**Kick-off: 1.3 kW servo motor with holding brake**

Builders of machine tools and packaging machines ask us for a motor that drives feed screws and vertical axes directly. It must hold the axis when power goes. We are a motor maker with our own tool shop, and will build 30,000 a year. It is a middle-priced product, so tooling is welcome where it saves labour. Our casting dies take one side slide at most. The final line has no time for adjusting, so anything that needs setting must arrive there set and tested.

**Output**
- 8.34 N m at 1500 rpm, continuously, in a room at 40 °C, without a fan
- 23.3 N m peak for 3 s; top speed 3000 rpm
- Existing drive: 200 V three-phase, 10.7 A continuous, 28 A for 3 s
- Shaft loads: 686 N radial at the tip and 343 N axial together; 20,000 h bearing life at 1500 rpm

**Holding and position**
- With no power, hold twice the rated torque; release on 24 V, less 10%
- Report the angle to 20 bits a turn, and keep count of turns while the drive is off, from a cell outside the motor

**Fits to customers' machines**
- Flange 130 mm square, pilot 110 h7 and 6 mm high, four 9 mm holes on a 145 mm circle
- Plain shaft end 22 h6, 40 mm long, tip 58 mm before the flange face
- Power plug: threaded, shell size 18, four contacts. Brake and encoder plugs: CM10 bayonet, two and ten contacts. All enter from one side

**Room and surroundings**
- At most 210 mm behind the flange face, and 115 mm from the axis to the top of the receptacles; the other three sides stay inside the flange's square
- At most 10.5 kg
- Coolant and dust: IP67 except where the shaft comes out. Customers may order a shaft seal, so leave a standard seat for one

# The design

**1. What the ratings ask**

Rated power is 8.34 N m × 157 rad/s = 1.31 kW. Three things will decide the design: heat without a fan, a side load far out on the shaft, and a brake and a fine encoder within 210 mm.

The tip is 69.5 mm before the middle of the front bearing, and the bearings' middles are 145.5 mm apart. So 686 N at the tip gives 686 × 69.5 / 145.5 = 328 N at the rear and 1014 N at the front.

**2. Where brake and encoder go**

From the flange the order is front bearing, stator, brake, rear bearing, encoder.

- *Brake behind the rear bearing:* the bearing span shrinks to about 90 mm, the rear load rises to about 530 N, and the code disc hangs some 65 mm beyond its bearing. Now it is 15.5 mm from the bearing's middle.
- *Front bearing fixed:* with casing and shaft 60 K warmer, aluminium outgrows steel by 161 × 60 × 11e-6 = 0.11 mm at the code disc. With the rear bearing fixed it is 0.01 mm.

So the rear 6204 sits between a housing shoulder and a screwed retainer, with a circlip on the shaft. The front 6206 floats against a 110 N wave washer.

**3. Torque from a 50 mm core**

The flange allows a stator 122.1 mm across. I choose twelve teeth and eight poles, with one coil on each tooth. A distributed winding would span a pole, about 38 mm, and its ends would cross. A tooth coil goes round 11 mm of iron and stands 11.1 mm out of the core.

- Rotor 80 mm, bore 81.2 mm: air gap 0.6 mm.
- Shear at the gap: 8.34 / (2π × 0.0403² × 0.05) = 16 kPa rated, 46 kPa at peak.
- At about 1.55 T a tooth carries 1.55 × 11 × 50 = 0.85 mWb. With 128 turns, and a phase's four coils in parallel, that links 0.109 Wb. Torque per ampere is 1.5 × 4 × 0.109 × 1.414 × 0.966 (skew) = 0.89 N m, so rated torque takes 9.4 A, or about 9.7 A with drag.
- Wire of 0.56 mm gives 128 × 0.152 × 0.01724 / 0.246 / 4 = 0.34 ohm a phase, and 3 × 0.34 × 9.7² = 96 W, cold.
- Voltage at 3000 rpm without load: 0.105 × 1257 × 1.225 = 162 V.

Sixteen magnets stand in two rows, the second turned by 7.5°. Twelve teeth and eight poles cog 24 times a turn, every 15°, so half a period cancels most of it. At 3000 rpm a 17 g magnet pulls outward with 0.017 × 0.038 × 314² = 64 N. It is bonded in a dovetail, which holds it if the glue fails.

**4. A casing that carries heat and keeps line**

The frame is a 62 mm length of extruded 6063-T6. Cast with 1.5° of draft, its bore would need up to 1.6 mm a side machined away. The extrusion also brings the 5 mm ports for the M6 threads.

The frame goes on at 150 °C over epoxy, and cools to a fit 0.18 mm tight. Hoop stress is about 0.18 / 122 × 70,000 = 103 MPa, against a yield of at least 170 MPa. Bracket and rear housing are centred by spigots with 0.02 mm of play. Axial fins on the housing shed heat round the brake.

**5. Holding without power**

Eight springs of 109 N press an armature on a friction disc, and the disc on a fixed plate. Two faces at a mean radius of 40.9 mm hold 2 × 0.3 × 872 × 0.0409 = 21.4 N m. A 24 V magnet pulls the armature back by 0.15 mm.

The magnet's coil is 25 mm deep. With a hot coil and a worn disc, one of 20 mm would out-pull the springs by a few percent at most. Springs can vary by more than that, and a dragging brake wears until it may drop a vertical axis. At the same 10 W the deeper coil gives up to 25 / 20 = 1.25 times the pull, for 5 mm of length and about 0.3 kg.

Four ground spacers set the gap, so the brake is built and tested on the bench and goes in as a unit. The disc floats on a splined hub, and its rim clears the spacers by 0.8 mm.

**6. The shaft**

C45, stepped down from one 39 mm collar toward both ends. At the 22 mm shoulder, 40 mm from the tip, bending is 32 × 27,440 / (π × 22³) = 26 MPa and peak torque adds 11 MPa of shear. The 1 mm fillet at most about doubles both, to 65 MPa combined; C45 bears over 200 MPa in rotating bending.

Bearing life, with both loads and the washer's 110 N:
- Front, 19.5 kN rating: (19,500 / 1014)³ = 7,100 million turns, about 79,000 h.
- Rear, 12.7 kN rating: an equivalent load near 910 N gives about 30,000 h.

**7. Twenty bits**

A small magnetic sensor alone is too noisy for 20 true bits. A glass disc of 512 lines, each divided 2048 times, gives 1,048,576 steps. Two sensors read a small magnet on the same hub: one tells which line it is, the other counts turns on the backup cell. A PPS carrier holds the board off the warm housing. One of its three screws stands 10° off the even spacing, which would let it go back a third of a turn out after a service.

**8. Plugs on one side, water outside**

The receptacles stand on a separate connector box and on the encoder cover. With a box of its own, the leads can be plugged in while it is tipped up. They loop in wells in the rear housing, which keeps the power receptacle's top at 80.7 + 23.3 = 104 mm.

- Power: 1.5 mm² leads to a latching plug on a ring-shaped connection board, soldered to the coils' 24 pins. A floor in the well keeps them off the brake. The earth lead has its own screw.
- Brake: two leads to a plug on the coil.
- Encoder: a seven-way harness, with slack so that the cover lifts off while plugged in.

O-rings of 1.5 mm cord seal the spigots and the cover's ports. Gaskets 1.5 mm thick lie in 1.2 mm recesses, so the metal still meets and earths the box. The front has a seat for a 28 × 45 × 7 seal.

**9. Making it, at 30,000 a year**

- Bracket, rear housing, connector box, encoder cover: die-cast A380, machined at the seats. Housing and cover each need one slide.
- Frame: extruded, sawn, bored and tapped.
- Laminations: stamped M400-50A, 100 for the stator and 100 for the rotor.
- Lids, bearing retainer, armature, brake plate, balance rings: stamped. Gaskets: die-cut NBR.
- Bobbin halves and encoder carrier: moulded PPS-GF40, with draft along the shaft.
- Shaft, brake field, encoder hub: turned; the shaft's seats are ground.
- Brake hub: sintered, which gives splines and keyway without cutting. Friction disc: moulded phenolic. Brake spacers: cold-formed and ground to length. Springs: coiled.
- Boards: etched FR4, with their parts placed and soldered.
- Bought: bearings, magnets, brake coil, code disc, receptacles, plugs, seals, screws.

**10. Assembly and service**

1. Bond the stator core, fit bobbins and liners, wind, solder on the connection board, impregnate. Shrink on the frame and finish its spigot seats.
2. Press core and balance rings on the shaft and bond in the magnets; add brake hub and front bearing.
3. Fit rear bearing and retainer in the housing, then the tested brake.
4. Screw frame to housing with four M6.
5. With the brake released, push the rotor in from the front. The splines are in full mesh 14.5 mm before home; the bearing's press fit starts at 14 mm. Fit the circlip.
6. Add wave washer and front bracket, with four M6.
7. Fit the encoder hub, its disc already trued and bonded, then carrier, board and cover.
8. Plug in the leads and screw down the connector box.

For service, the encoder cover comes off with four M3 screws; two notches take a blade.

**11. Check against the brief**

- Rated torque: about 9.7 A with drag, against 10.7 A; not yet shown, as the 1.55 T is assumed and magnets lose about 0.1% of their flux per kelvin. The flux must be worked out hot; if it falls short, the coils need more turns, as far as 200 V at 3000 rpm allows. Continuous running at 40 °C: to be tested.
- Peak torque: 0.89 × 28 = 25 N m before saturation, which takes most of the margin over 23.3, and hot magnets may take the rest. The same sum must cover 28 A with saturated teeth before release; then to be tested.
- 3000 rpm: 162 V without load, under 200 V; torque at that speed to be tested.
- Shaft loads and bearing life: met by calculation, about 30,000 h at the worse bearing. Grease life when hot: to be tested.
- Holding torque: 21.4 N m new and 20.5 N m after 0.15 mm of wear, against 16.7; met at a friction of 0.3.
- Release at 21.6 V: to be tested. With a hot coil and a worn disc I expect the pull to exceed the springs by up to a quarter, less what saturation takes. The test must use springs from the strong end of their spread, since a brake that drags may in time drop a vertical axis.
- 20 bits and turn count: disc and magnet provide for both, but the board's sensors are not drawn. They must be chosen and laid out, then tested.
- Flange 130 mm, pilot 109.98 × 6 mm, four 9 mm holes on 145 mm, shaft end 21.99 × 40 mm with its tip at 58 mm, plugs of shell 18 and CM10 on one side: met.
- Length 194 mm of 210, height 104 mm of 115, other sides 64.9 mm from the axis, inside the square's 65: met.
- Mass: about 9.7 kg of 10.5; met.
- IP67 except at the shaft: to be tested. Seal seat: met.
- One slide a die: met. No adjusting on the line: met for the mechanics, but missed for the encoder, whose zero still has to be stored during the final test. To arrive set, it must be written on the encoder's bench, with board and code disc kept as a pair and the magnets jigged to the shaft's drive pin. Whether the tolerances allow that has to be worked out, above all the carrier's play: 0.1 mm at the track's radius of 16.5 mm is 0.35°, half of a line's 0.70°, and the magnet could then name the wrong line.
- Price: not costed.

The weakest spot is the encoder board's heat. I estimate 92 to 95 °C at rated torque in a 40 °C room. Its chips, which aren't in the model yet, must be of the 125 °C grade; the harness has a latching plug for 105 °C, since a JST GH is listed only to 85 °C. But the optical parts have little in hand. A heat run must settle the rest.

The model that follows doesn't have the preset zero or the encoder board's sensors yet. Both must be settled before release.

design.py (build123d, millimetres) builds the pieces and their assembly, and ends with product, the parts list, where each made piece names the folder of its shop programs. Its other words: bodies: what moves as one, the first standing still; joins: how the copies of a body hold; joints: a tree, each at 0 in the pose drawn; after: joints that move first; flexible: thin and springy; stops: copies that meet at the end of a range; springs: their two ends; cables: drawn only; order: each copy with the way it comes from, and how far; show: about six seconds of the product at work; stands: false if it is held, hung or bolted down; mounted: what a wall, door or bench holds; in_place: wound, tied or threaded where it sits; yearly: how many are made in a year; spec: the ratings, loads, sizes and flows of such a product; drives: what moves each axis; tools: tool points with their payload. Part 1 of 3:

FILE: design.py
"""AC servo motor: 130 mm flange, 1.3 kW, 8.34 N m at 1500 rpm, with a 24 V holding brake and an optical encoder.

Each piece has its z along the shaft, toward the rear, and its y up. A station (a name that ends in _AT) is a distance behind the flange face.
"""

from functools import cache
from math import cos, radians, sin, sqrt, tan

from build123d import *


# Castings
DRAFT, CORE_DRAFT = 1.5, 3  # outside and deep cores; shallow cores
STOCK = 0.5  # left for machining
LEAD_IN, BLEND = 0.5, 0.8
DRILL_POINT = 140
PITCH = {3: 0.5, 4: 0.7, 6: 1}  # ISO 261 coarse threads
CLEARANCE = {3: 3.4, 4: 4.5, 6: 6.6}  # ISO 273 medium

# Flange: 130 square, with a 110 h7 pilot and holes for M8 screws
FLANGE, FLANGE_CORNER, FLANGE_T = 130, 22, 12
AXIS_HEIGHT = FLANGE / 2
PILOT_D, PILOT_H = 109.98, 6
MOUNT_PCD, MOUNT_D, MOUNT_ANGLE = 145, 9, 45
LOCATOR_D, LOCATOR_DEPTH, LOCATOR_ANGLE = 4, 5, 53.5
RECESS_D, NOSE_D, RECESS_FILLET = 100, 65, 2
SPOKES, SPOKE_W, SPOKE_H, SPOKE_ANGLE = 3, 12, 3.5, 30
SEAL_SEAT_D, SEAL_SEAT_DEPTH = 45, 7  # for a DIN 3760 seal 28 x 45 x 7, which is an option
NOTCH_W, NOTCH_DEPTH = 12, 7
NOTCH_LAND = 1  # the pockets behind the flange keep this far from each notch
FRONT_WALL, FRONT_HUB_D, WEBS, WEB_W, WEB_H, RIB_CORE_D = 4, 71, 6, 3, 6, 7
FLANGE_RIM, FLANGE_FLOOR, MOUNT_BOSS_D, MOUNT_BOSS_SHIFT = 2.3, 7, 16.4, 1.5  # pockets behind the flange, and seats for M8 washers

# Frame
FRAME_AT, FRAME_L, FRAME_D = 18, 62, 128
FRAME_BORE, FRAME_SEAT, STOP_BORE, EXTRUDED_BORE = 122, 122.5, 119, 118  # for the stator; for the spigots; the shoulder that the stator stops on
STOP_RELIEF, STOP_RELIEF_L = 0.3, 2  # behind that shoulder
TAB_W, TAB_R, TAB_H, TAB_PLAY = 4, 60.4, 0.85, 0.2  # a tab of the stator clocks it in a notch of the shoulder
RIB_IN, RIB_OUT, RIB_TOP, RIB_FOOT, RIB_EDGE = 27.5, 39, 64.5, 48, 0.5
RIB_W, RIB_MID = RIB_OUT - RIB_IN, (RIB_IN + RIB_OUT) / 2
GROOVE_W, GROOVE_PITCH, GROOVE_SHALLOW, GROOVE_DEEP = 2.7, 4.7, 1, (6, 8)
TIE_PCD, TIE_ANGLE, TIE_THREAD = 135, 120, 12  # the M6 frame screws
SPIGOT_D, SPIGOT_BORE, SPIGOT_L = FRAME_SEAT - 0.02, 117.5, 5  # H7/g6, which keeps the bearings in line
CORD, GLAND_W, GLAND_DEPTH, GLAND_LAND = 1.5, 2, 1.15, 1.2  # O-rings, squeezed by a fifth
MOUTH, MOUTH_L = 0.6, 1  # their lead-in

# Rear housing; its z starts at the frame's rear end
HOUSING_AT = FRAME_AT + FRAME_L
LUG_T, LUG_CORNER, LUG_PROUD, TIE_LUG_T, TIE_LUG_STEP, BRIDGE_T, BRIDGE_W, RELIEF_D = 5, 1.2, 0.4, 11, 0.2, 4, 50, 13
TRIM_W, TRIM_L, TRIM_H = 10, 2.5, 0.4  # pads on the band, between the lugs
BARREL_L, FIN_END, NECK_END, BAND_D = 37, 71, 85, 128.8
WAIST_D, NECK_D = 112.5, 88.5
FINS, FIN_PITCH, FIN_FIRST, FIN_T, FIN_D, FIN_DRAFT, FIN_CORNER = 11, 6, -25.5, 2.6, 125.6, 0.85, 1.5
EAR_IN, EAR_OUT, EAR_TOP, EAR_CORNER, EAR_SCREW = 14, 28, 47, 2, (22.5, 41.5)
PAD_W, PAD_END = 42, 83
PLINTH_W, PLINTH_TOP, PLINTH_DRAFT = 44.7, 64.7, 0.5
POWER_WELLS, BRAKE_WELLS = ((19.2, 20.4, 38), (19.2, 30, 20)), ((49.3, 24.6, 31), (51.5, 11.6, 38))  # middle, length and width
WELL_FLOOR, PLUG_WAY, SHELF = 59.5, (10.85, 13.3, 20), (19, 24, 54)  # a floor keeps the power leads off the brake; its opening; start, width and underside of the shelf that bears it
EAR_CORE, PAD_CORE, FIELD_CORE = (7, 45.6, 57.5), (7, 43, (65, 72, 79, 112)), (3.2, 9)  # width, reach and angles; a drill's lead
BARREL_DEPTH, WAIST_BORE, NECK_BORE, NECK_DEPTH, REAR_HUB_D = 33, 106.9, 77, 81.5, 56
BRAKE_SEAT, BRAKE_REGISTER, REGISTER_DEPTH = 65, 78, 3
BOSS_PCD, BOSS_D, RETAINER_ANGLE, CARRIER_ANGLES = 60, 8, 90, (30, 150, 280)  # uneven, so that the encoder's carrier fits one way
EARTH_SCREW, EARTH_TOP, EARTH_BOSS_D = (28, 2.5), 60, 9  # in the power well: (z, x)
RIM_D, RIM_BORE, RIM_H, ENCODER_FACE, SHOULDER_D = 73.92, 68, 4.5, 86.5, 41
M3_THREAD, TOWER_THREAD, M4_THREAD, FIELD_THREAD, PLATE_THREAD = 6.2, 5.4, 9.2, 8.2, 11.5  # depths

# Connector box; its z is the rear housing's. It is a casting of its own, so that it can be cored
BOX_W, BOX_FRONT, BOX_END, BOX_TOP, LEDGE_TOP, BOX_CORNER, BOX_DRAFT = 48.5, 1.3, 64.2, 72.5, 71.5, 2, 1
TOWER, TOWER_TOP, POWER_Z = 36, 80.7, 19.2
LID_Z, LID_W, LID_L, LID_T, LID_SCREWS = 51.5, 46, 24.6, 1.5, (38, 18)
BRAKE_PLUG_X = 8.5
TOWER_BORE, WELL_W, WELL_L, SKIRT_GAP = 27, 35.6, 15.6, 0.2
GASKET_T, GASKET_SEAT, GASKET_W, GASKET_PLAY = 1.5, 1.2, 2, 0.2  # 50 Shore A, in recesses, so that the joints close metal to metal
FOOT_SEAT_W, FOOT_RIM = 42.4, 0.9

# Encoder cover; its z starts at the neck's end
COVER_AT = HOUSING_AT + NECK_END
COVER_D, COVER_L, COVER_FLANGE_T, COVER_CORNER = 79.6, 29, 4.5, 0.8
BLOCK_NEAR, BLOCK_FAR, BLOCK_TOP = -30, 12.5, 40
SIGNAL_X, SIGNAL_Z = -17.5, 17
COVER_BORE, COVER_WALL, CEILING = 74, 3, 31.6
SIGNAL_PORT, SPARE_PORT, SPARE_X, SPARE_W, SPARE_SCREWS = 13, 8, 3.5, 17, ((-4.5, 8.5), (4.5, -8.5))
SIGNAL_RING, SPARE_RING = 14, 9  # bores of the O-rings
PRY_W, PRY_H, PRY_R, PRY_ANGLES = 8, 1.5, 41, (200, 300)  # notches for a blade, to lift the cover off its greased O-ring

# Receptacles: sealed, with the shell MS3102A18-10P (MIL-DTL-5015), and for the CM10 bayonet plugs
POWER_FLANGE, POWER_FLANGE_T, POWER_SCREWS, POWER_D, POWER_H, POWER_PINS = 35, 3.2, 27, 28.6, 23.3, 6.4  # shell 18: flange 1.375 in square, holes 1.062 in apart
SIGNAL_FLANGE, SIGNAL_FLANGE_T, SIGNAL_SCREWS = 24, 3, 18
SHELL_D, SHELL_BORE, SHELL_H, SHELL_FOOT_D, SHELL_FOOT_H = 14.6, 12.6, 7.5, 16, 2
SIGNAL_PINS = [(x, y) for y, row in ((2.4, (-2.2, 0, 2.2)), (0, (-3.3, -1.1, 1.1, 3.3)), (-2.4, (-2.2, 0, 2.2))) for x in row]
BRAKE_PINS = [(-2, 0), (2, 0)]
POWER_TAIL, SIGNAL_TAIL = 13, 8
BRAKE_THREAD, BRAKE_FLAT, BRAKE_RING, BRAKE_CORD, BRAKE_GLAND, NUT_D, NUT_H = 12, 5.4, 12.5, 1, 0.75, 15, 3
POWER_INSERT, SIGNAL_INSERT = (21, -7, 8), (9.6, -5, 1.5)  # diameter, lower and upper face
LABEL_T, RATING_LABEL, WARNING_LABEL = 0.15, (51, 35, 24), (50, 42, 19)  # station, length, width

# Bearings: ISO 15 sizes 6206 and 6204
FRONT_BEARING, FRONT_BEARING_AT, FRONT_SEAT_D, WAVE_GAP, WAVE_RELIEF_D = (30, 62, 16), 3.5, 62.02, 1.5, 51
REAR_BEARING, REAR_BEARING_AT = (20, 47, 14), 150
RETAINER_D, RETAINER_T, RETAINER_NIP = 70, 2, 0.15  # the outer ring stands out of its seat by the nip, and is clamped

# Stator: 12 teeth
CORE_AT, SHEET_T, SHEETS = 24, 0.5, 100
CORE_L = SHEET_T * SHEETS
STATOR_D, STATOR_BORE, TEETH, TOOTH_W, SHOE_W, SHOE_BACK = FRAME_BORE + 0.1, 81.2, 12, 11, 18.8, 42
YOKE_R = 53.5  # the slots' round floor, so that the yoke is equally deep all round
HALF_SLOT = 180 / TEETH
BOBBIN_D, BOBBIN_H, BOBBIN_DRAFT, CHEEK_BORE, CHEEK_H, SADDLE_H, SADDLE_EDGE = 115.4, 12, 1, 81.6, 9, 3.5, 1
PEG_D, PEG_H, PEG_HOLE, PEG_R, CORE_PEG_ANGLE, BOARD_PEG_ANGLE = 1.5, 2.5, 1.6, 56, 75, 7
LINER_T, LINER_OVER = 0.25, 2.5  # liners and wedges stand out of the core by the creepage distance
WIRE_D, TURNS, NEEDLE_GAP = 0.56, 128, 1.8  # copper fills just over half of each window
POLE_PIN_D, POLE_PIN_L, POLE_PIN_X, POLE_PIN_SPREAD, POLE_PIN_OUT, WRAP_NOTCH = 1, 11, 55.5, 6, 1, 10
KNURL_RIDGES, KNURL_DEPTH, KNURL_BITE = 8, 0.1, 0.08  # the crests of the pin's foot cut into its hole, and the plastic flows into the flutes
BOARD_T = 1.6
RING_BOARD_D, RING_BOARD_BORE, RING_BOARD_AT, POLE_PIN_HOLE = 115, 54, CORE_AT + CORE_L + BOBBIN_H, 1.3
HEADER_Y, HEADER_PITCH, HEADER_HOLE, HEADER, HEADER_MOUTH, POWER_PLUG_L = 30, 4.2, 1.4, (13.8, 12.8, 5.6), 14, 10  # the Mini-Fit pattern, three ways

# Rotor: 8 poles in two rows
ROTOR_D, ROTOR_BORE, POLES, SKEW = 71, 36, 8, 7.5
MAGNET_T, MAGNET_ARC, MAGNET_FLANK, MAGNET_CORNER, GLUE = 4.5, 42, 3.2, 0.3, 0.05
DOVETAIL, DOVETAIL_H, PUNCH_CORNER = 20, 1.6, 0.25  # the core's ribs hook over the magnets' flanks, which lean by this angle
BALANCE_D, BALANCE_T, BALANCE_HOLES, BALANCE_PCD, BALANCE_HOLE_D = 76, 2.5, 12, 58, 4

BRAKE_D, BRAKE_PCD, FIELD_L, FIELD_BORE, FIELD_SPIGOT = 104, 95, 33, 27, (70, BRAKE_REGISTER - 0.05, 2)
FIELD_AT = HOUSING_AT + BRAKE_SEAT - FIELD_L
COIL_ROOM = (56, 80, 26)
FIELD_SCREW_ANGLE, SPACER_ANGLE, COUNTERBORE_D, COUNTERBORE_DEPTH = 66, 22.5, 7.5, 5
LEAD_SLOT_X, LEAD_SLOT_Y, LEAD_SLOT_W, LEAD_SLOT_DEPTH = 9.5, 32.5, 8, 13
COIL_SOCKET, COIL_SOCKET_Z, COIL_SOCKET_TOP, COIL_PLUG, COIL_PLUG_OUT, COIL_PITCH = (7.4, 5.75), 9.5, 50, (5.9, 7.75, 4.1), 2.5, 2.5  # the JST XH pattern, two ways
SPRINGS, SPRING_D, SPRING_WIRE, SPRING_COILS, SPRING_FREE, SPRING_FITTED, SPRING_POCKET_D = 8, 6.5, 1.3, 7, 17.7, 14, 7
BRAKE_GAP, ARMATURE_T, DISC_T, PLATE_T, PLATE_BORE = 0.15, 6.8, 4, 3.8, 52
ARMATURE_AT = FIELD_AT - BRAKE_GAP - ARMATURE_T
DISC_AT = ARMATURE_AT - DISC_T
PLATE_AT = DISC_AT - PLATE_T
SPACER_D, SPACER_BORE, SPACER_SEAT_D, SPACER_SUNK, SPACER_NOTCH = 7, 4.3, 7.1, 1.5, 7.3
SPACER_L = FIELD_AT + SPACER_SUNK - DISC_AT
DISC_D, LINING_BORE, LINING_H = 86.4, 77, 0.4  # the disc floats on its splines, and its rim runs 0.8 clear of the spacers
SLEEVE_D, SLEEVE_L, SLEEVE_DRAFT, SPLINE_DRAFT = 49, 16.5, 1, 0.5  # the disc's sleeve meets the hub before the rear bearing's press fit begins
SPLINES, SPLINE_TIP, SPLINE_ROOT, SPLINE_LAND, SPLINE_FOOT, SPLINE_PLAY = 20, 42, 37.5, 2, 3.8, 0.1
HUB_POINT, SLEEVE_POINT, POINT_W = 1.5, 2.5, 0.5  # the teeth of both end in points, which turn the disc into mesh
HUB_AT, HUB_L, HUB_BORE, HUB_LAND = 81, 22, 25, 0.2
KEY_W, KEY_H, KEY_L, KEYSEAT_DEPTH, KEYWAY_DEPTH = 8, 7, 18, 4, 3.3  # DIN 6885 A
KEYSEAT_W, KEYWAY_W = 7.97, 8.06  # P9 and D10

# Encoder: 512 lines, each divided 2048 times, give 20 bits; a magnet tells which line it is, and counts the turns
TAIL_AT, TAIL_END, TAIL_SEAT_D, TAIL_PLAY = 167, 172.5, 10, 0.01
DRIVE_PIN_D, DRIVE_PIN_L, DRIVE_PIN_R, DRIVE_PIN_OUT, DRIVE_PIN_HOLE, DRIVE_SLOT_W = 2, 6, 7, 2, 4.6, 2.05
CODE_HUB_AT, CODE_HUB_L, CODE_HUB_D, CODE_FLANGE_D, CODE_FLANGE_T, CODE_BOSS_H = 167.5, 7.8, 15.8, 26, 2, 0.8
CODE_DISC_AT, CODE_DISC_D, CODE_DISC_T, CODE_DISC_PLAY, CODE_TRACK_R = 172.5, 44, 1, 0.2, 16.5  # the play lets the disc be trued, and the warm hub grow inside the glass
CODE_MAGNET = (8.5, 15, 3)
CARRIER_AT, CARRIER_H, CARRIER_BASE_T, CARRIER_BORE, CARRIER_WALL, CARRIER_PLAY = HOUSING_AT + ENCODER_FACE, 12.5, 2.5, 48, 2, 0.2
GATE_FLAT = 0.8  # on the carrier's pilot, so that the gate's vestige stays clear of the register
DECK_TOP, DECK_T, DECK_BORE, RETICLE, RETICLE_LEDGE = 10.4, 2, 18, (11, 17, 0.7), 1
POST_PCD, POST_D, POST_PILOT, POST_ANGLE, DOWEL_PCD = 54, 5, 1.75, 90, 50.2
ENCODER_BOARD_AT, ENCODER_BOARD_D, BOARD_HOLE = CARRIER_AT + CARRIER_H, 61, 2.4
SOCKET_X, SOCKET_Y, SOCKET_WAYS, SOCKET_PITCH = -16, 6, 7, 1.25  # a type for 105 C
LOOP_X, LOOP_RISE = -6, (0, 2, 4.5, 6, 6)  # the harness's slack: its middle, and its height at each quarter turn

# Shaft: 22 h6 x 40 end
SHAFT_OUT, END_D, END_L, SEAL_RUN_D, END_FILLET = 58, 21.99, 40, 28, 1
CENTRE_D, CENTRE_MOUTH, CENTRE_DEPTH = 2, 4.25, 5  # DIN 332 A
COLLAR_D, WAIST_SHAFT_D, GUIDE_D, PRESS, CORE_PRESS = 39, 30, 19.9, 0.02, 0.05  # the guide slides into the rear bearing ahead of the journal
CLIP_T, CLIP_GROOVE_W, CLIP_GROOVE = 1.2, 1.3, {20: 19, 25: 23.9}  # DIN 471
COLLAR_AT = FRONT_BEARING_AT + FRONT_BEARING[2]
STACK_AT, STACK_END = CORE_AT - BALANCE_T, CORE_AT + CORE_L + BALANCE_T + 1.5
HUB_CLIP_AT, REAR_CLIP_AT = HUB_AT + HUB_L, REAR_BEARING_AT + REAR_BEARING[2]

LOW = (Align.CENTER, Align.CENTER, Align.MIN)


def slope(angle):
    return tan(radians(angle))


def polar(r, angle):
    return r * cos(radians(angle)), r * sin(radians(angle))


def circle_of(pcd, count, angle=0):
    return [polar(pcd / 2, angle + k * 360 / count) for k in range(count)]


def pinwheel(x, y):
    return [(x, y), (-y, x), (-x, -y), (y, -x)]


def grid(dx, dy, x=0, y=0):
    return [(x + i * dx / 2, y + j * dy / 2) for i, j in ((-1, -1), (1, -1), (1, 1), (-1, 1))]


def level(height):
    """A horizontal plane over the axis; its x is the piece's z, its y the piece's x."""
    return Plane.ZX.offset(height)


def half_section(points):
    """A profile of (radius, z) points, to revolve; a third number rounds that corner."""
    with BuildSketch(Plane.XZ) as section:
        Polygon(*[p[:2] for p in points], align=None)
        for r, z, radius in (p for p in points if len(p) > 2):
            fillet(section.vertices().sort_by_distance((r, z, 0))[0], radius)
    return section.sketch


def tube(bore, d, length):
    with BuildPart() as ring:
        Cylinder(d / 2, length, align=LOW)
        Hole(bore / 2)
    return ring.part


@cache
def drilled(d, depth):
    """A blind hole from z = 0 down, with the drill's point."""
    with BuildPart() as hole:
        revolve(half_section([(0, 1), (d / 2, 1), (d / 2, -depth), (0, -depth - d / 2 / slope(DRILL_POINT / 2))]), Axis.Z)
    return hole.part


def tap_drill(d, depth):
    """Diameter and full depth of the drill under a blind thread."""
    return d - PITCH[d], depth + 1.6 * PITCH[d]


@cache
def tapped(d, depth):
    """A blind thread from z = 0 down."""
    with BuildPart() as hole:
        add(drilled(*tap_drill(d, depth)))
        with Locations((0, 0, -depth)):
            Cylinder(d / 2, depth + 1, align=LOW)
    return hole.part


def corners(solid, z, inside=True):
    """The sharp inside or outside edges of a solid whose middles lie between these heights."""
    normals = {}
    for face in solid.faces():
        for edge in face.edges():
            if z[0] < (edge @ 0.5).Z < z[1]:
                normals.setdefault(edge, []).append(face.normal_at(edge @ 0.5))
    sharp = {edge: n[0] - n[1] for edge, n in normals.items() if len(n) == 2 and n[0].dot(n[1]) < 0.95}
    return [edge for edge, across in sharp.items() if solid.is_inside(edge @ 0.5 + across * 0.05) == inside]


def spigot(d, root, length):
    """A turned spigot from its end to its shoulder; length is negative if it points forward."""
    way = 1 if length > 0 else -1
    return [(d / 2 - LEAD_IN, root + length), (d / 2, root + length - way * LEAD_IN), (d / 2, root)]


def gland(d, root, length):
    """The O-ring groove of that spigot."""
    near = root + GLAND_LAND if length > 0 else root - GLAND_LAND - GLAND_W
    return [(d / 2 + 1, near), (d / 2 - GLAND_DEPTH, near), (d / 2 - GLAND_DEPTH, near + GLAND_W), (d / 2 + 1, near + GLAND_W)]


TIES = circle_of(TIE_PCD, 4, TIE_ANGLE)
MOUNTS = circle_of(MOUNT_PCD, 4, MOUNT_ANGLE)
SWING = 86  # radius that clears every corner of the castings


# ---------------------------------------------------------------- Front bracket

FRONT_BORE = [(FRONT_SEAT_D / 2 + LEAD_IN, COLLAR_AT), (FRONT_SEAT_D / 2, COLLAR_AT - LEAD_IN), (FRONT_SEAT_D / 2, FRONT_BEARING_AT - WAVE_GAP), (WAVE_RELIEF_D / 2, FRONT_BEARING_AT - WAVE_GAP),
              (WAVE_RELIEF_D / 2, SEAL_SEAT_DEPTH - PILOT_H), (SEAL_SEAT_D / 2, SEAL_SEAT_DEPTH - PILOT_H), (SEAL_SEAT_D / 2, LEAD_IN - PILOT_H), (SEAL_SEAT_D / 2 + LEAD_IN, -PILOT_H)]
FRONT_SPIGOT = (SPIGOT_D, FRAME_AT, SPIGOT_L)
PILOT = (PILOT_D, 0, -PILOT_H)


@cache
def notch_cores():
    """The open pockets for the heads of the frame screws."""
    with BuildPart() as notches:
        with BuildSketch(Plane.XY.offset(NOTCH_DEPTH)):
            with PolarLocations(0, 4), Locations((TIES[0][0], TIES[0][1] + NOTCH_W / 2)):
                SlotOverall(2 * NOTCH_W, NOTCH_W, rotation=90)
        extrude(amount=-NOTCH_DEPTH - STOCK - 1, taper=-CORE_DRAFT)
        fillet(notches.edges().group_by(Axis.Z)[-1], BLEND)
    return notches.part


def flange_cores():
    """What the rim, the ribs, the notches' lands and the bolts' seats leave of the flange's back."""
    with BuildPart() as pockets:
        with BuildSketch(Plane.XY.offset(FLANGE_T)):
            RectangleRounded(FLANGE - 2 * FLANGE_RIM, FLANGE - 2 * FLANGE_RIM, FLANGE_CORNER - FLANGE_RIM)
            Circle(FRAME_D / 2 + 0.3, mode=Mode.SUBTRACT)
            with PolarLocations(0, 4), GridLocations(2 * RIB_MID, 0, 2, 1):
                Rectangle(RIB_W + 0.6, FLANGE, mode=Mode.SUBTRACT)
            with PolarLocations(0, 4), Locations(TIES[0]):
                Rectangle(NOTCH_W + 2 * NOTCH_LAND, 2 * NOTCH_W, mode=Mode.SUBTRACT)
            with PolarLocations(MOUNT_PCD / 2, 4, MOUNT_ANGLE):
                Rectangle(FLANGE_CORNER, WEB_W + 1, mode=Mode.SUBTRACT)
                with Locations((MOUNT_BOSS_SHIFT, 0)):
                    Circle(MOUNT_BOSS_D / 2, mode=Mode.SUBTRACT)
            offset(amount=-BLEND)
            offset(amount=BLEND)
        extrude(amount=FLANGE_FLOOR - FLANGE_T, taper=CORE_DRAFT)
        fillet(pockets.edges().group_by(Axis.Z)[0], 0.5)
    return pockets.part


@cache
def cast_front_bracket():
    parting, back, lean = -STOCK, FRAME_AT + STOCK, slope(DRAFT)
    end, wall, hub = back + SPIGOT_L, SPIGOT_BORE / 2, FRONT_HUB_D / 2
    seat, seal, step = FRONT_SEAT_D / 2 - STOCK, SEAL_SEAT_D / 2 - STOCK, FRONT_BEARING_AT - WAVE_GAP + STOCK
    with BuildPart() as room:
        revolve(half_section([(hub, end), (hub, COLLAR_AT), (hub + (COLLAR_AT - FRONT_WALL) * slope(CORE_DRAFT), FRONT_WALL, 1.5), (wall - (end - FRONT_WALL) * slope(CORE_DRAFT), FRONT_WALL, 1.5), (wall, end)]), Axis.Z)
        with BuildSketch(Plane.XY.offset(FRONT_WALL + WEB_H)):
            with PolarLocations((hub + wall) / 2, WEBS):
                Rectangle(wall - hub + 4, WEB_W)
        extrude(amount=-WEB_H - 1, taper=-CORE_DRAFT, mode=Mode.SUBTRACT)
        fillet(corners(room.part, (FRONT_WALL - 1, end - 1), inside=False), BLEND)
    with BuildPart() as recess:
        rise = PILOT_H * slope(2 * CORE_DRAFT)
        revolve(half_section([(NOSE_D / 2, -PILOT_H), (NOSE_D / 2 + rise, 0, RECESS_FILLET), (RECESS_D / 2 - rise, 0, RECESS_FILLET), (RECESS_D / 2, -PILOT_H)]), Axis.Z)
        with BuildSketch(Plane.XY.offset(-SPOKE_H)):
            with PolarLocations((NOSE_D + RECESS_D) / 4, SPOKES, SPOKE_ANGLE):
                Rectangle(RECESS_D - NOSE_D, SPOKE_W)
        extrude(amount=SPOKE_H + 1, taper=-2 * CORE_DRAFT, mode=Mode.SUBTRACT)
        fillet(corners(recess.part, (1 - PILOT_H, 1), inside=False), BLEND)
    with BuildPart() as casting:
        with BuildSketch(Plane.XY.offset(parting)):
            RectangleRounded(FLANGE, FLANGE, FLANGE_CORNER)
        extrude(amount=FLANGE_T - parting, taper=DRAFT)
        with BuildSketch(Plane.XY.offset(parting)):
            with PolarLocations(0, 4), GridLocations(2 * RIB_MID, 0, 2, 1), Locations((0, (FLANGE / 2 + RIB_FOOT) / 2)):
                Rectangle(RIB_W + 2 * back * lean, FLANGE / 2 - RIB_FOOT)
        extrude(amount=back - parting, taper=DRAFT)
        pilot, collar = PILOT_D / 2 + STOCK, SPIGOT_D / 2 + STOCK
        revolve(half_section([(0, -PILOT_H), (pilot, -PILOT_H), (pilot + (PILOT_H - STOCK) * lean, parting, BLEND), (pilot + 2, parting), (pilot + 2, 1), (FRAME_D / 2 + (back - 1) * lean, 1), (FRAME_D / 2, back),
                              (collar + SPIGOT_L * lean, back, BLEND), (collar, end), (0, end)]), Axis.Z)
        revolve(half_section([(0, -PILOT_H), (seal, -PILOT_H), (seal - (step + PILOT_H) * lean, step), (seat - (COLLAR_AT - step) * lean, step, BLEND), (seat, COLLAR_AT), (hub + 0.01, COLLAR_AT), (hub + 0.01, end), (0, end)]), Axis.Z, mode=Mode.SUBTRACT)
        add([room.part, recess.part, notch_cores(), flange_cores()], mode=Mode.SUBTRACT)
        # Cored from the rear: leads for the drills, and a pocket in each plain rib
        for places, d, top, floor in ((MOUNTS, MOUNT_D - STOCK, FLANGE_T, parting), (TIES, CLEARANCE[6] - STOCK, back, NOTCH_DEPTH), ([(-x, y) for x, y in TIES], RIB_CORE_D, back, FRONT_WALL)):
            with BuildSketch(Plane.XY.offset(top)), Locations(*places):
                Circle(d / 2)
            extrude(amount=floor - top, taper=CORE_DRAFT, mode=Mode.SUBTRACT)
    return casting.part


def make_front_bracket():
    with BuildPart() as bracket:
        add(cast_front_bracket())
        revolve(half_section([(0, COLLAR_AT), *FRONT_BORE, (0, -PILOT_H)]), Axis.Z, mode=Mode.SUBTRACT)
        revolve(half_section([*spigot(*PILOT), (SWING, 0), (SWING, -PILOT_H)]), Axis.Z, mode=Mode.SUBTRACT)
        end, inside = FRAME_AT + SPIGOT_L, SPIGOT_BORE / 2 - 1
        revolve(half_section([(inside, end), *spigot(*FRONT_SPIGOT), (SWING, FRAME_AT), (SWING, end + 1), (inside, end + 1)]), Axis.Z, mode=Mode.SUBTRACT)
        revolve(half_section(gland(*FRONT_SPIGOT)), Axis.Z, mode=Mode.SUBTRACT)
        with Locations(*MOUNTS):
            Hole(MOUNT_D / 2)
        with Locations(*TIES):
            Hole(CLEARANCE[6] / 2)
        with Locations(*[Location(p, (180, 0, 0)) for p in circle_of(MOUNT_PCD, 4, LOCATOR_ANGLE)]):
            add(drilled(LOCATOR_D, LOCATOR_DEPTH), mode=Mode.SUBTRACT)
    return bracket.part


# ---------------------------------------------------------------- Frame

def frame_section():
    """The extruded section: the ribs with screw ports have shallow grooves, the others deep ones."""
    with BuildSketch() as section:
        Circle(FRAME_D / 2)
        with PolarLocations(0, 4), GridLocations(2 * RIB_MID, 0, 2, 1), Locations((0, (RIB_TOP + RIB_FOOT) / 2)):
            RectangleRounded(RIB_W, RIB_TOP - RIB_FOOT, RIB_EDGE)
        for side, deep in zip((-1, 1), GROOVE_DEEP):
            x = RIB_MID + side * GROOVE_PITCH / 2
            with PolarLocations(0, 4):
                with Locations((x, RIB_TOP)):
                    SlotOverall(2 * deep, GROOVE_W, rotation=90, mode=Mode.SUBTRACT)
                with Locations((-x, RIB_TOP)):
                    RectangleRounded(GROOVE_W, 2 * GROOVE_SHALLOW, RIB_EDGE, mode=Mode.SUBTRACT)
        Circle(EXTRUDED_BORE / 2, mode=Mode.SUBTRACT)
        Rectangle(TAB_R + TAB_PLAY, TAB_W + TAB_PLAY, align=(Align.MIN, Align.CENTER), mode=Mode.SUBTRACT)
        with Locations(*TIES):
            Circle((6 - PITCH[6]) / 2, mode=Mode.SUBTRACT)
    return section.sketch


SEAT_L, STOP_Z = SPIGOT_L + 0.1, CORE_AT - FRAME_AT
FRAME_REAR = [(FRAME_SEAT / 2 + MOUTH, FRAME_L), (FRAME_SEAT / 2, FRAME_L - MOUTH_L), (FRAME_SEAT / 2, FRAME_L - SEAT_L), (FRAME_BORE / 2, FRAME_L - SEAT_L - LEAD_IN)]
FRAME_MIDDLE = [(FRAME_BORE / 2, STOP_Z + STOP_RELIEF_L), (FRAME_BORE / 2 + STOP_RELIEF, STOP_Z + STOP_RELIEF_L / 2), (FRAME_BORE / 2 + STOP_RELIEF, STOP_Z), (STOP_BORE / 2, STOP_Z)]
FRAME_FRONT = [(STOP_BORE / 2, SEAT_L), (FRAME_SEAT / 2, SEAT_L), (FRAME_SEAT / 2, MOUTH_L), (FRAME_SEAT / 2 + MOUTH, 0)]


def make_frame():
    with BuildPart() as frame:
        extrude(frame_section(), amount=FRAME_L)
        revolve(half_section([(0, FRAME_L), *FRAME_REAR, *FRAME_MIDDLE, *FRAME_FRONT, (0, 0)]), Axis.Z, mode=Mode.SUBTRACT)
        with Locations((0, 0, 0), (0, 0, FRAME_L - TIE_THREAD)), Locations(*TIES):
            Cylinder(3, TIE_THREAD, align=LOW, mode=Mode.SUBTRACT)
    return frame.part


# ---------------------------------------------------------------- Rear housing

REAR_SEAT = REAR_BEARING_AT - HOUSING_AT + RETAINER_NIP
REAR_SHOULDER = REAR_SEAT - RETAINER_NIP + REAR_BEARING[2]
REAR_SPIGOT = (SPIGOT_D, 0, -SPIGOT_L)
RIM = (RIM_D, NECK_END, RIM_H)
BRAKE_SEAT_BORE = [(BRAKE_D / 2 + 0.5, BRAKE_SEAT - 3), (BRAKE_D / 2 + 0.5, BRAKE_SEAT), (BRAKE_REGISTER / 2 + LEAD_IN, BRAKE_SEAT), (BRAKE_REGISTER / 2, BRAKE_SEAT + LEAD_IN), (BRAKE_REGISTER / 2, BRAKE_SEAT + REGISTER_DEPTH),
                   (RETAINER_D / 2 + 1, BRAKE_SEAT + REGISTER_DEPTH)]
REAR_BORE = [(RETAINER_D / 2 + 1, REAR_SEAT), (REAR_BEARING[1] / 2 + LEAD_IN, REAR_SEAT), (REAR_BEARING[1] / 2, REAR_SEAT + LEAD_IN), (REAR_BEARING[1] / 2, REAR_SHOULDER), (SHOULDER_D / 2, REAR_SHOULDER), (SHOULDER_D / 2, ENCODER_FACE)]
RIM_RECESS = [(RIM_BORE / 2 + LEAD_IN, NECK_END + RIM_H), (RIM_BORE / 2, NECK_END + RIM_H - LEAD_IN), (RIM_BORE / 2, ENCODER_FACE), (SHOULDER_D / 2 - 1, ENCODER_FACE)]
FIELD_SCREWS = circle_of(BRAKE_PCD, 4, FIELD_SCREW_ANGLE)
RETAINER_SCREWS = circle_of(BOSS_PCD, 3, RETAINER_ANGLE)
CARRIER_SCREWS = [polar(BOSS_PCD / 2, angle) for angle in CARRIER_ANGLES]
COVER_SCREWS = pinwheel(*EAR_SCREW)
TOWER_HOLES = grid(POWER_SCREWS, POWER_SCREWS, POWER_Z)  # on a level: (z, x)
BOX_HOLES = grid(LID_SCREWS[1], LID_SCREWS[0], LID_Z)


def ears(plane):
    """The four ears that carry the cover's screws."""
    with BuildSketch(plane) as outline:
        foot = RIM_BORE / 2 - 4
        with PolarLocations(0, 4), Locations(((EAR_IN + EAR_OUT) / 2, (EAR_TOP + foot) / 2)):
            RectangleRounded(EAR_OUT - EAR_IN, EAR_TOP - foot, EAR_CORNER)
    return outline.sketch


@cache
def housing_core():
    """The room for the brake and the rear bearing, drawn toward the front."""
    lean, mouth, seat, hub_face = slope(DRAFT), -SPIGOT_L - STOCK, BRAKE_SEAT - STOCK, REAR_SEAT - STOCK
    barrel, waist, neck, hub, bore = SPIGOT_BORE / 2, WAIST_BORE / 2, NECK_BORE / 2, REAR_HUB_D / 2, REAR_BEARING[1] / 2 - STOCK
    with BuildPart() as core:
        revolve(half_section([(0, mouth), (barrel, mouth), (barrel - (BARREL_DEPTH - mouth) * lean, BARREL_DEPTH, 1.5), (waist, BARREL_DEPTH, 1.5), (waist - (seat - BARREL_DEPTH) * lean, seat, 1), (neck, seat),
                              (neck - (NECK_DEPTH - seat) * lean, NECK_DEPTH, 1.5), (hub + (NECK_DEPTH - hub_face) * slope(CORE_DRAFT), NECK_DEPTH, 1.5), (hub, hub_face), (bore, hub_face),
                              (bore - REAR_BEARING[2] * lean, REAR_SHOULDER - STOCK, BLEND), (0, REAR_SHOULDER - STOCK)]), Axis.Z)
        with BuildSketch(Plane.XY.offset(seat)):
            for width, reach, angle in [(*EAR_CORE[:2], EAR_CORE[2] + 90 * k) for k in range(4)] + [(*PAD_CORE[:2], a) for a in PAD_CORE[2]]:
                with PolarLocations(reach - width * 0.7, 1, angle):
                    SlotOverall(1.4 * width, width)
        extrude(amount=NECK_DEPTH - 1.5 - seat, taper=DRAFT)
        with BuildSketch(Plane.XY.offset(seat)), Locations(*FIELD_SCREWS):
            Circle(FIELD_CORE[0] / 2)
        extrude(amount=FIELD_CORE[1], taper=DRAFT)
        with BuildSketch(Plane.XY.offset(hub_face)):
            with Locations(*RETAINER_SCREWS, *CARRIER_SCREWS):
                Circle(BOSS_D / 2)
        extrude(amount=NECK_END - hub_face, taper=-CORE_DRAFT, mode=Mode.SUBTRACT)
        with BuildSketch(Plane.XY.offset(SHELF[0])), Locations((0, SHELF[2])):
            Rectangle(SHELF[1], PLINTH_TOP - SHELF[2], align=(Align.CENTER, Align.MIN))
        extrude(amount=BARREL_L - SHELF[0], taper=-DRAFT, mode=Mode.SUBTRACT)
    return core.part


@cache
def plinth_cores():
    """The wells for the leads, under the connector box, drawn upward."""
    with BuildPart() as wells:
        for places, floor in ((POWER_WELLS, WELL_FLOOR), ([PLUG_WAY, *BRAKE_WELLS], NECK_D / 2)):
            with BuildSketch(level(PLINTH_TOP + STOCK)):
                for z, length, width in places:
                    with Locations((z, 0)):
                        RectangleRounded(length, width, BOX_CORNER)
            extrude(amount=floor - PLINTH_TOP - STOCK, taper=DRAFT)
        with BuildSketch(level(EARTH_TOP + STOCK)), Locations(EARTH_SCREW):
            Circle(EARTH_BOSS_D / 2)
        extrude(amount=WELL_FLOOR - EARTH_TOP - STOCK, taper=-CORE_DRAFT, mode=Mode.SUBTRACT)
    return wells.part


def housing_lug(x, length, step=0, edge=BLEND):
    """A block on the joint face that carries on a rib of the frame, with its rear edges rounded."""
    with BuildPart() as block:
        with BuildSketch(Plane.XY.offset(-STOCK)), Locations((x, (RIB_TOP + RIB_FOOT) / 2)):
            RectangleRounded(RIB_W + 2 * (LUG_PROUD - step), RIB_TOP - RIB_FOOT + 2 * (LUG_PROUD - step), LUG_CORNER)
        extrude(amount=length + STOCK, taper=DRAFT)
        fillet(block.edges().group_by(Axis.Z)[-1], edge)
    return block.part


@cache
def cast_rear_housing():
    parting, lean = -STOCK, slope(DRAFT)
    face, neck_face, collar, rim = Plane.XY.offset(parting), NECK_END + STOCK, SPIGOT_D / 2 + STOCK, RIM_D / 2 + STOCK
    fin_l, mouth, top = FIN_END - BARREL_L, parting - SPIGOT_L, NECK_END + RIM_H + STOCK
    with BuildPart() as fins:
        with BuildSketch(Plane.XY.offset(BARREL_L - 1)):
            for side in range(4):
                rows = [y for k in range(FINS) if (y := FIN_FIRST + k * FIN_PITCH) > BOX_W / 2 or side != 3]
                with Locations(Rot(0, 0, 90 * side)), Locations(*[(-FIN_D * 0.42, y) for y in rows]):
                    Rectangle(FIN_D * 0.2, FIN_T)
        extrude(amount=fin_l + 1, taper=FIN_DRAFT)
        revolve(half_section([(0, BARREL_L - 1), (WAIST_D / 2, BARREL_L - 1), (WAIST_D / 2 - fin_l * slope(FIN_DRAFT), FIN_END), (0, FIN_END)]), Axis.Z)
        fillet([e for e in fins.edges() if BARREL_L < (p := e @ 0.5).Z < FIN_END - 1 and Vector(p.X, p.Y).length < WAIST_D / 2 and abs(p.Y) > 0.01], BLEND)
        revolve(half_section([(0, BARREL_L - 1), (FIN_D / 2, BARREL_L - 1), (FIN_D / 2 - fin_l * slope(FIN_DRAFT), FIN_END, FIN_CORNER), (0, FIN_END)]), Axis.Z, mode=Mode.INTERSECT)
    with BuildPart() as plinth:
        narrow = PLINTH_W / 2 - BOX_END * slope(PLINTH_DRAFT)
        with BuildSketch(level(PLINTH_TOP + STOCK)):
            Polygon((parting, -PLINTH_W / 2), (BOX_END, -narrow), (BOX_END, narrow), (parting, PLINTH_W / 2), align=None)
        extrude(amount=NECK_D / 2 - PLINTH_TOP)
    with BuildPart() as casting:
        revolve(half_section([(0, mouth), (collar, mouth), (collar + SPIGOT_L * lean, parting, BLEND), (BAND_D / 2, parting), (BAND_D / 2 - BRIDGE_T * lean, BRIDGE_T),
                              (FRAME_D / 2 - BRIDGE_T * lean, BRIDGE_T), (FRAME_D / 2 - BARREL_L * lean, BARREL_L), (WAIST_D / 2 - 2, BARREL_L),
                              (WAIST_D / 2 - 2, FIN_END), (NECK_D / 2 + (NECK_END - FIN_END) * lean, FIN_END, BLEND), (NECK_D / 2, neck_face), (rim + RIM_H * lean, neck_face, BLEND), (rim, top), (0, top)]), Axis.Z)
        add([fins.part, plinth.part])
        for lug in (housing_lug(RIB_MID, LUG_T), housing_lug(-RIB_MID, LUG_T), housing_lug(-RIB_MID, TIE_LUG_T, TIE_LUG_STEP, RIB_EDGE)):
            with PolarLocations(0, 4):
                add(lug)
        with BuildSketch(face), PolarLocations(0, 4), Locations((0, (RIB_TOP + RIB_FOOT) / 2)):
            RectangleRounded(BRIDGE_W + 0.4, RIB_TOP - RIB_FOOT + 0.4, 1)
        extrude(amount=BRIDGE_T - parting, taper=DRAFT)
        with BuildSketch(face), PolarLocations(BAND_D / 2 + TRIM_H, 4, MOUNT_ANGLE):
            Rectangle(2, TRIM_W, align=(Align.MAX, Align.CENTER))
        extrude(amount=TRIM_L - parting, taper=DRAFT)
        with BuildSketch(Plane.XY.offset(TIE_LUG_T)), Locations(*TIES):
            Circle(RELIEF_D / 2)
        extrude(amount=BARREL_L - TIE_LUG_T, taper=-FIN_DRAFT, mode=Mode.SUBTRACT)
        with BuildSketch(Plane.XY.offset(TIE_LUG_T)), Locations(*TIES):
            Circle((CLEARANCE[6] - STOCK) / 2)
        extrude(amount=parting - TIE_LUG_T, taper=CORE_DRAFT, mode=Mode.SUBTRACT)
        extrude(ears(Plane.XY.offset(neck_face)), amount=FIN_END - 1 - neck_face, taper=-DRAFT)
        with BuildSketch(Plane.XY.offset(PAD_END)), Locations((0, EAR_TOP - 0.3)):
            RectangleRounded(PAD_W, PAD_W / 2, EAR_CORNER, align=(Align.CENTER, Align.MAX))
        extrude(amount=FIN_END - 1 - PAD_END, taper=-DRAFT)
        hole, recess, floor = SHOULDER_D / 2 - STOCK, RIM_BORE / 2 - STOCK, ENCODER_FACE + STOCK
        revolve(half_section([(0, REAR_SEAT), (hole - 1, REAR_SEAT), (hole, floor), (recess - 0.2, floor, BLEND), (recess, top), (0, top)]), Axis.Z, mode=Mode.SUBTRACT)
        add([housing_core(), plinth_cores()], mode=Mode.SUBTRACT)
    return casting.part


def make_rear_housing():
    with BuildPart() as housing:
        add(cast_rear_housing())
        inside, end = SPIGOT_BORE / 2 - 1, NECK_END + RIM_H
        revolve(half_section([(inside, -SPIGOT_L), *spigot(*REAR_SPIGOT), (SWING, 0), (SWING, -SPIGOT_L - 1), (inside, -SPIGOT_L - 1)]), Axis.Z, mode=Mode.SUBTRACT)
        revolve(half_section([(0, BRAKE_SEAT_BORE[0][1]), *BRAKE_SEAT_BORE, *REAR_BORE, (0, ENCODER_FACE)]), Axis.Z, mode=Mode.SUBTRACT)
        revolve(half_section([(0, end + 1), (0, ENCODER_FACE), *RIM_RECESS[-2::-1], *spigot(*RIM), (SWING, NECK_END), (SWING, end + 1)]), Axis.Z, mode=Mode.SUBTRACT)
        for groove in (REAR_SPIGOT, RIM):
            revolve(half_section(gland(*groove)), Axis.Z, mode=Mode.SUBTRACT)
        with BuildSketch(level(PLINTH_TOP)):
            Rectangle(2 * FIN_END, BOX_W)
        extrude(amount=2 * STOCK, mode=Mode.SUBTRACT)
        for holes, depth in ((TOWER_HOLES, TOWER_THREAD), (BOX_HOLES, M3_THREAD)):
            with Locations(level(PLINTH_TOP)), Locations(*holes):
                add(tapped(3, depth), mode=Mode.SUBTRACT)
        with Locations(*TIES):
            Cylinder(CLEARANCE[6] / 2, TIE_LUG_T, align=LOW, mode=Mode.SUBTRACT)
        with Locations(level(EARTH_TOP)), Locations(EARTH_SCREW):
            Cylinder(EARTH_BOSS_D / 2 + STOCK, 2 * STOCK, align=LOW, mode=Mode.SUBTRACT)
            Hole(4 / 2, EARTH_TOP - SHELF[2] + 1)
        for z, holes, depth in ((BRAKE_SEAT, FIELD_SCREWS, FIELD_THREAD), (REAR_SEAT, RETAINER_SCREWS, M4_THREAD)):
            with Locations(*[Location((*p, z), (180, 0, 0)) for p in holes]):
                add(tapped(4, depth), mode=Mode.SUBTRACT)
        for z, holes in ((NECK_END, COVER_SCREWS), (ENCODER_FACE, CARRIER_SCREWS)):
            with Locations(*[(*p, z) for p in holes]):
                add(tapped(3, M3_THREAD + 0.5), mode=Mode.SUBTRACT)
    return housing.part


# ---------------------------------------------------------------- Connector box

BOX_FOOT, BOX_MID, BOX_L = PLINTH_TOP, (BOX_FRONT + BOX_END) / 2, BOX_END - BOX_FRONT
FOOT_W, FOOT_SEAT_L, SEAT_W = PLINTH_W + SKIRT_GAP, BOX_L - 2 * FOOT_RIM, GASKET_W + GASKET_PLAY

@cache
def cast_connector_box():
    """It sits on the housing's plinth, and its two skirts reach down to barrel and waist."""
    spread, lean = 2 * (LEDGE_TOP - BOX_FOOT) * slope(BOX_DRAFT), slope(DRAFT)
    barrel, waist = FRAME_D / 2 + SKIRT_GAP, WAIST_D / 2 + SKIRT_GAP
    with BuildSketch(level(BOX_FOOT)) as plan:
        with Locations((BOX_MID, 0)):
            RectangleRounded(BOX_L + spread, BOX_W + spread, BOX_CORNER)
    with BuildPart() as skirts:
        with BuildSketch(level(BOX_FOOT)):
            add(plan.sketch_local)
            Rectangle(2 * FIN_END, FOOT_W, mode=Mode.SUBTRACT)
            Rectangle(2 * (BRIDGE_T + SKIRT_GAP), 2 * BOX_W, mode=Mode.SUBTRACT)
        extrude(amount=WAIST_D / 2 - BOX_FOOT - 7, taper=BOX_DRAFT)
        revolve(half_section([(0, 0), (barrel, 0), (barrel - BARREL_L * lean, BARREL_L + SKIRT_GAP), (waist, BARREL_L + 2 * SKIRT_GAP), (waist - (FIN_END - BARREL_L) * slope(FIN_DRAFT), FIN_END), (0, FIN_END)]), Axis.Z, mode=Mode.SUBTRACT)
    with BuildPart() as box:
        with BuildSketch(level(BOX_FOOT)):
            Rectangle(2 * FIN_END, 2 * BOX_W)
        extrude(amount=LEDGE_TOP - BOX_FOOT)
        for z, length, width, top in ((LID_Z, LID_L, LID_W, BOX_TOP), (POWER_Z, TOWER, TOWER, TOWER_TOP)):
            with BuildSketch(level(LEDGE_TOP)), Locations((z, 0)):
                RectangleRounded(length, width, BOX_CORNER)
            extrude(amount=top - LEDGE_TOP, taper=BOX_DRAFT)
        fillet([e for e in corners(box.part, (0, BOX_FRONT + TOWER + 1)) if abs((e @ 0.5).Y - LEDGE_TOP) < 0.01], BLEND)
        extrude(plan.sketch, amount=TOWER_TOP + 1 - BOX_FOOT, taper=BOX_DRAFT, mode=Mode.INTERSECT)
        with BuildSketch():
            with Locations((0, LEDGE_TOP)):
                Rectangle(BOX_W + 2, 2 * BLEND)
                RectangleRounded(BOX_W + 0.2, 4 * BLEND, BLEND, align=(Align.CENTER, Align.MAX), mode=Mode.SUBTRACT)
                Rectangle(BOX_W + 0.2 - 2 * BLEND, 2 * BLEND, mode=Mode.SUBTRACT)
        extrude(amount=FIN_END, mode=Mode.SUBTRACT)
        add(skirts.part)
        with BuildSketch(level(BOX_FOOT)):
            add(plan.sketch_local)
            Rectangle(2 * FIN_END, FOOT_W, mode=Mode.INTERSECT)
        extrude(amount=-STOCK)
        with BuildSketch(level(TOWER_TOP)), Locations((POWER_Z, 0)):
            Circle(TOWER_BORE / 2 + SEAT_W)
        extrude(amount=-GASKET_SEAT, taper=CORE_DRAFT, mode=Mode.SUBTRACT)
        with BuildSketch(level(BOX_TOP)), Locations((LID_Z, 0)):
            SlotOverall(WELL_W + 2 * SEAT_W, WELL_L + 2 * SEAT_W, rotation=90)
        extrude(amount=-GASKET_SEAT, taper=CORE_DRAFT, mode=Mode.SUBTRACT)
        add(box_cores(), mode=Mode.SUBTRACT)
    return box.part


def make_connector_box():
    """Its foot is milled and, like the plinth, left bare: the screws press them together, which earths the box."""
    with BuildPart() as box:
        add(cast_connector_box())
        with BuildSketch(level(BOX_FOOT)):
            Rectangle(2 * FIN_END, FOOT_W)
        extrude(amount=-2 * STOCK, mode=Mode.SUBTRACT)
    return box.part


@cache
def box_cores():
    """The ports, the screws' holes and the plinth gasket's seat, drawn downward."""
    with BuildPart() as cores:
        with BuildSketch(level(BOX_FOOT - STOCK)), Locations((BOX_MID, 0)):
            RectangleRounded(FOOT_SEAT_L, FOOT_SEAT_W, 1)
        extrude(amount=STOCK + GASKET_SEAT, taper=CORE_DRAFT)
        with BuildSketch(level(TOWER_TOP - GASKET_SEAT)), Locations((POWER_Z, 0)):
            Circle(TOWER_BORE / 2)
        extrude(amount=BOX_FOOT + GASKET_SEAT - TOWER_TOP, taper=-CORE_DRAFT)
        with BuildSketch(level(BOX_TOP - GASKET_SEAT)), Locations((LID_Z, 0)):
            SlotOverall(WELL_W, WELL_L, rotation=90)
        extrude(amount=BOX_FOOT + GASKET_SEAT - BOX_TOP, taper=-CORE_DRAFT)
        for top, holes in ((TOWER_TOP, TOWER_HOLES), (BOX_TOP, BOX_HOLES)):
            with BuildSketch(level(top)), Locations(*holes):
                Circle(CLEARANCE[3] / 2)
            extrude(amount=BOX_FOOT - STOCK - top, taper=-DRAFT)
    return cores.part


def make_plinth_gasket():
    """It parts the screws' holes from the wells; at the lid's screws it is notched."""
    with BuildPart() as sheet:
        with BuildSketch():
            with Locations((BOX_MID, 0)):
                RectangleRounded(FOOT_SEAT_L - 2 * GASKET_PLAY, FOOT_SEAT_W - 2 * GASKET_PLAY, 1)
            with Locations((POWER_Z, 0)):
                Circle(TOWER_BORE / 2, mode=Mode.SUBTRACT)
            with Locations((LID_Z, 0)):
                SlotOverall(WELL_W, WELL_L, rotation=90, mode=Mode.SUBTRACT)
            with Locations(*TOWER_HOLES):
                Circle(CLEARANCE[3] / 2, mode=Mode.SUBTRACT)
            for z, x in BOX_HOLES:
                length = CLEARANCE[3] * (2 if z > LID_Z else 1)
                with Locations((z + (length - CLEARANCE[3]) / 2, x + CLEARANCE[3] / 2 * x / abs(x))):
                    RectangleRounded(length, 2 * CLEARANCE[3], 1.5, mode=Mode.SUBTRACT)
        extrude(amount=GASKET_T)
    return sheet.part


def make_tower_gasket():
    return tube(TOWER_BORE, TOWER_BORE + 2 * GASKET_W, GASKET_T)


def make_box_gasket():
    with BuildPart() as sheet:
        with BuildSketch():
            SlotOverall(WELL_W + 2 * GASKET_W, WELL_L + 2 * GASKET_W)
            SlotOverall(WELL_W, WELL_L, mode=Mode.SUBTRACT)
        extrude(amount=GASKET_T)
    return sheet.part


# ---------------------------------------------------------------- Encoder cover and lids

COVER_TURNED = [(COVER_BORE / 2 + MOUTH, 0), (COVER_BORE / 2, MOUTH_L), (COVER_BORE / 2, RIM_H + 0.3), (CEILING - 1, RIM_H + 0.3)]
BLOCK_HOLES = grid(SIGNAL_SCREWS, SIGNAL_SCREWS, SIGNAL_Z, SIGNAL_X) + [(SIGNAL_Z - y, SPARE_X + x) for x, y in SPARE_SCREWS]  # on a level: (z, x)
BLOCK_PORTS = ((SIGNAL_X, SIGNAL_PORT), (SPARE_X, SPARE_PORT))
RING_SEATS = ((SIGNAL_X, SIGNAL_RING + 2 * CORD), (SPARE_X, SPARE_RING + 2 * CORD))


@cache
def cover_core():
    inside, depth = COVER_BORE / 2 - STOCK, COVER_L - COVER_WALL
    with BuildPart() as core:
        revolve(half_section([(0, -STOCK), (inside, -STOCK), (inside - depth * slope(DRAFT), depth, 1.5), (0, depth)]), Axis.Z)
        with BuildSketch(Plane.XY.offset(RIM_H + 1)), Locations((0, CEILING)):
            Rectangle(COVER_D, COVER_WALL * 3, align=(Align.CENTER, Align.MIN))
        extrude(amount=COVER_L, taper=-DRAFT, mode=Mode.SUBTRACT)
    return core.part


@cache
def port_cores():
    with BuildPart() as ports:
        with BuildSketch(level(BLOCK_TOP + 1)):
            for x, d in BLOCK_PORTS:
                with Locations((SIGNAL_Z, x)):
                    Circle(d / 2)
        extrude(amount=-BLOCK_TOP / 2.5, taper=DRAFT)
    return ports.part


@cache
def cast_encoder_cover():
    parting, lean = COVER_FLANGE_T, slope(DRAFT)
    rise = (COVER_L - parting) * lean
    with BuildPart() as block:
        with BuildSketch(Plane.XY.offset(parting)), Locations((BLOCK_NEAR, BLOCK_TOP / 2)):
            Rectangle(BLOCK_FAR - BLOCK_NEAR, BLOCK_TOP / 2 + STOCK / 2 + rise, align=(Align.MIN, Align.MIN))
        extrude(amount=COVER_L - parting, taper=DRAFT)
    with BuildPart() as casting:
        revolve(half_section([(0, -STOCK), (NECK_D / 2, -STOCK), (NECK_D / 2 + parting * lean, parting), (COVER_D / 2, parting, BLEND), (COVER_D / 2 - rise, COVER_L - COVER_CORNER), (COVER_D / 2 - rise - COVER_CORNER, COVER_L), (0, COVER_L)]), Axis.Z)
        extrude(ears(Plane.XY.offset(-STOCK)), amount=parting + STOCK, taper=-DRAFT)
        add(block.part)
        with BuildSketch(Plane.XY.offset(-STOCK)), Locations(*[Rot(0, 0, a) for a in PRY_ANGLES]), Locations((PRY_R, 0)):
            RectangleRounded(PRY_W, PRY_W, 1, align=(Align.MIN, Align.CENTER))
        extrude(amount=STOCK + PRY_H, taper=CORE_DRAFT, mode=Mode.SUBTRACT)
        add([cover_core(), port_cores()], mode=Mode.SUBTRACT)
    return casting.part


def make_encoder_cover():
    with BuildPart() as cover:
        add(cast_encoder_cover())
        revolve(half_section([(0, -1), (SWING, -1), (SWING, 0), *COVER_TURNED, (0, COVER_TURNED[-1][1])]), Axis.Z, mode=Mode.SUBTRACT)
        with BuildSketch(level(BLOCK_TOP)), Locations((COVER_FLANGE_T, 0)):
            Rectangle(COVER_L, COVER_D, align=(Align.MIN, Align.CENTER))
        extrude(amount=2 * STOCK, mode=Mode.SUBTRACT)
        with BuildSketch(level(BLOCK_TOP)):
            for x, d in RING_SEATS:
                with Locations((SIGNAL_Z, x)):
                    Circle(d / 2)
        extrude(amount=-GLAND_DEPTH, mode=Mode.SUBTRACT)
        with Locations(level(BLOCK_TOP)), Locations(*BLOCK_HOLES):
            add(tapped(3, M3_THREAD), mode=Mode.SUBTRACT)
        with Locations(*COVER_SCREWS):
            Hole(CLEARANCE[3] / 2)
    return cover.part


def d_shape(play=0):
    """The brake receptacle's thread, with the flat that keeps it from turning."""
    with BuildSketch() as outline:
        Circle(BRAKE_THREAD / 2 + play)
        with Locations((-BRAKE_FLAT - play, 0)):
            Rectangle(BRAKE_THREAD, BRAKE_THREAD, align=(Align.MAX, Align.CENTER), mode=Mode.SUBTRACT)
    return outline.sketch


def make_box_lid():
    with BuildPart() as lid:
        with BuildSketch():
            RectangleRounded(LID_W, LID_L, 2)
            with Locations(*grid(*LID_SCREWS)):
                Circle(CLEARANCE[3] / 2, mode=Mode.SUBTRACT)
            with Locations((BRAKE_PLUG_X, 0)):
                add(d_shape(0.1), mode=Mode.SUBTRACT)
        extrude(amount=LID_T)
    return lid.part


def make_port_lid():
    with BuildPart() as lid:
        with BuildSketch():
            RectangleRounded(SPARE_W, SIGNAL_FLANGE, 2)
            with Locations(*SPARE_SCREWS):
                Circle(CLEARANCE[3] / 2, mode=Mode.SUBTRACT)
        extrude(amount=LID_T)
    return lid.part


# ---------------------------------------------------------------- Shaft and rotor

def step_up(small, large, at):
    """A shoulder that faces the output end, with its chamfer."""
    return [(small / 2, at), (large / 2 - LEAD_IN, at), (large / 2, at + LEAD_IN)]


def step_down(large, small, at):
    return [(large / 2, at - LEAD_IN), (large / 2 - LEAD_IN, at), (small / 2, at)]


FRONT_JOURNAL, CORE_SEAT, HUB_SEAT, REAR_JOURNAL, CODE_SEAT = FRONT_BEARING[0] + PRESS / 2, ROTOR_BORE + CORE_PRESS, HUB_BORE - PRESS, REAR_BEARING[0] + PRESS / 2, TAIL_SEAT_D - TAIL_PLAY
GUIDE_AT = REAR_CLIP_AT + CLIP_GROOVE_W
SHAFT_FRONT = [(END_D / 2 - 1, -SHAFT_OUT), (END_D / 2, 1 - SHAFT_OUT), (END_D / 2, END_L - SHAFT_OUT, END_FILLET), (SEAL_RUN_D / 2 - 1, END_L - SHAFT_OUT), (SEAL_RUN_D / 2, END_L - SHAFT_OUT + 2),
               *step_up(SEAL_RUN_D, FRONT_JOURNAL, FRONT_BEARING_AT - LEAD_IN), (FRONT_JOURNAL / 2, COLLAR_AT), (COLLAR_D / 2, COLLAR_AT)]
SHAFT_REAR = [(COLLAR_D / 2, STACK_AT), (CORE_SEAT / 2, STACK_AT), *step_down(CORE_SEAT, WAIST_SHAFT_D, STACK_END), *step_down(WAIST_SHAFT_D, HUB_SEAT, HUB_AT), *step_down(HUB_SEAT, REAR_JOURNAL, REAR_BEARING_AT),
              (REAR_JOURNAL / 2, REAR_CLIP_AT), (GUIDE_D / 2, GUIDE_AT), *step_down(GUIDE_D, CODE_SEAT, TAIL_AT), *step_down(CODE_SEAT, 0, TAIL_END)[:2]]
CLIP_GROOVES = ((HUB_CLIP_AT, HUB_BORE), (REAR_CLIP_AT, REAR_BEARING[0]))
KEY_AT = HUB_AT + HUB_L / 2
TAIL_MOUTH = 5.5  # a 60 degree centre round the M4 thread
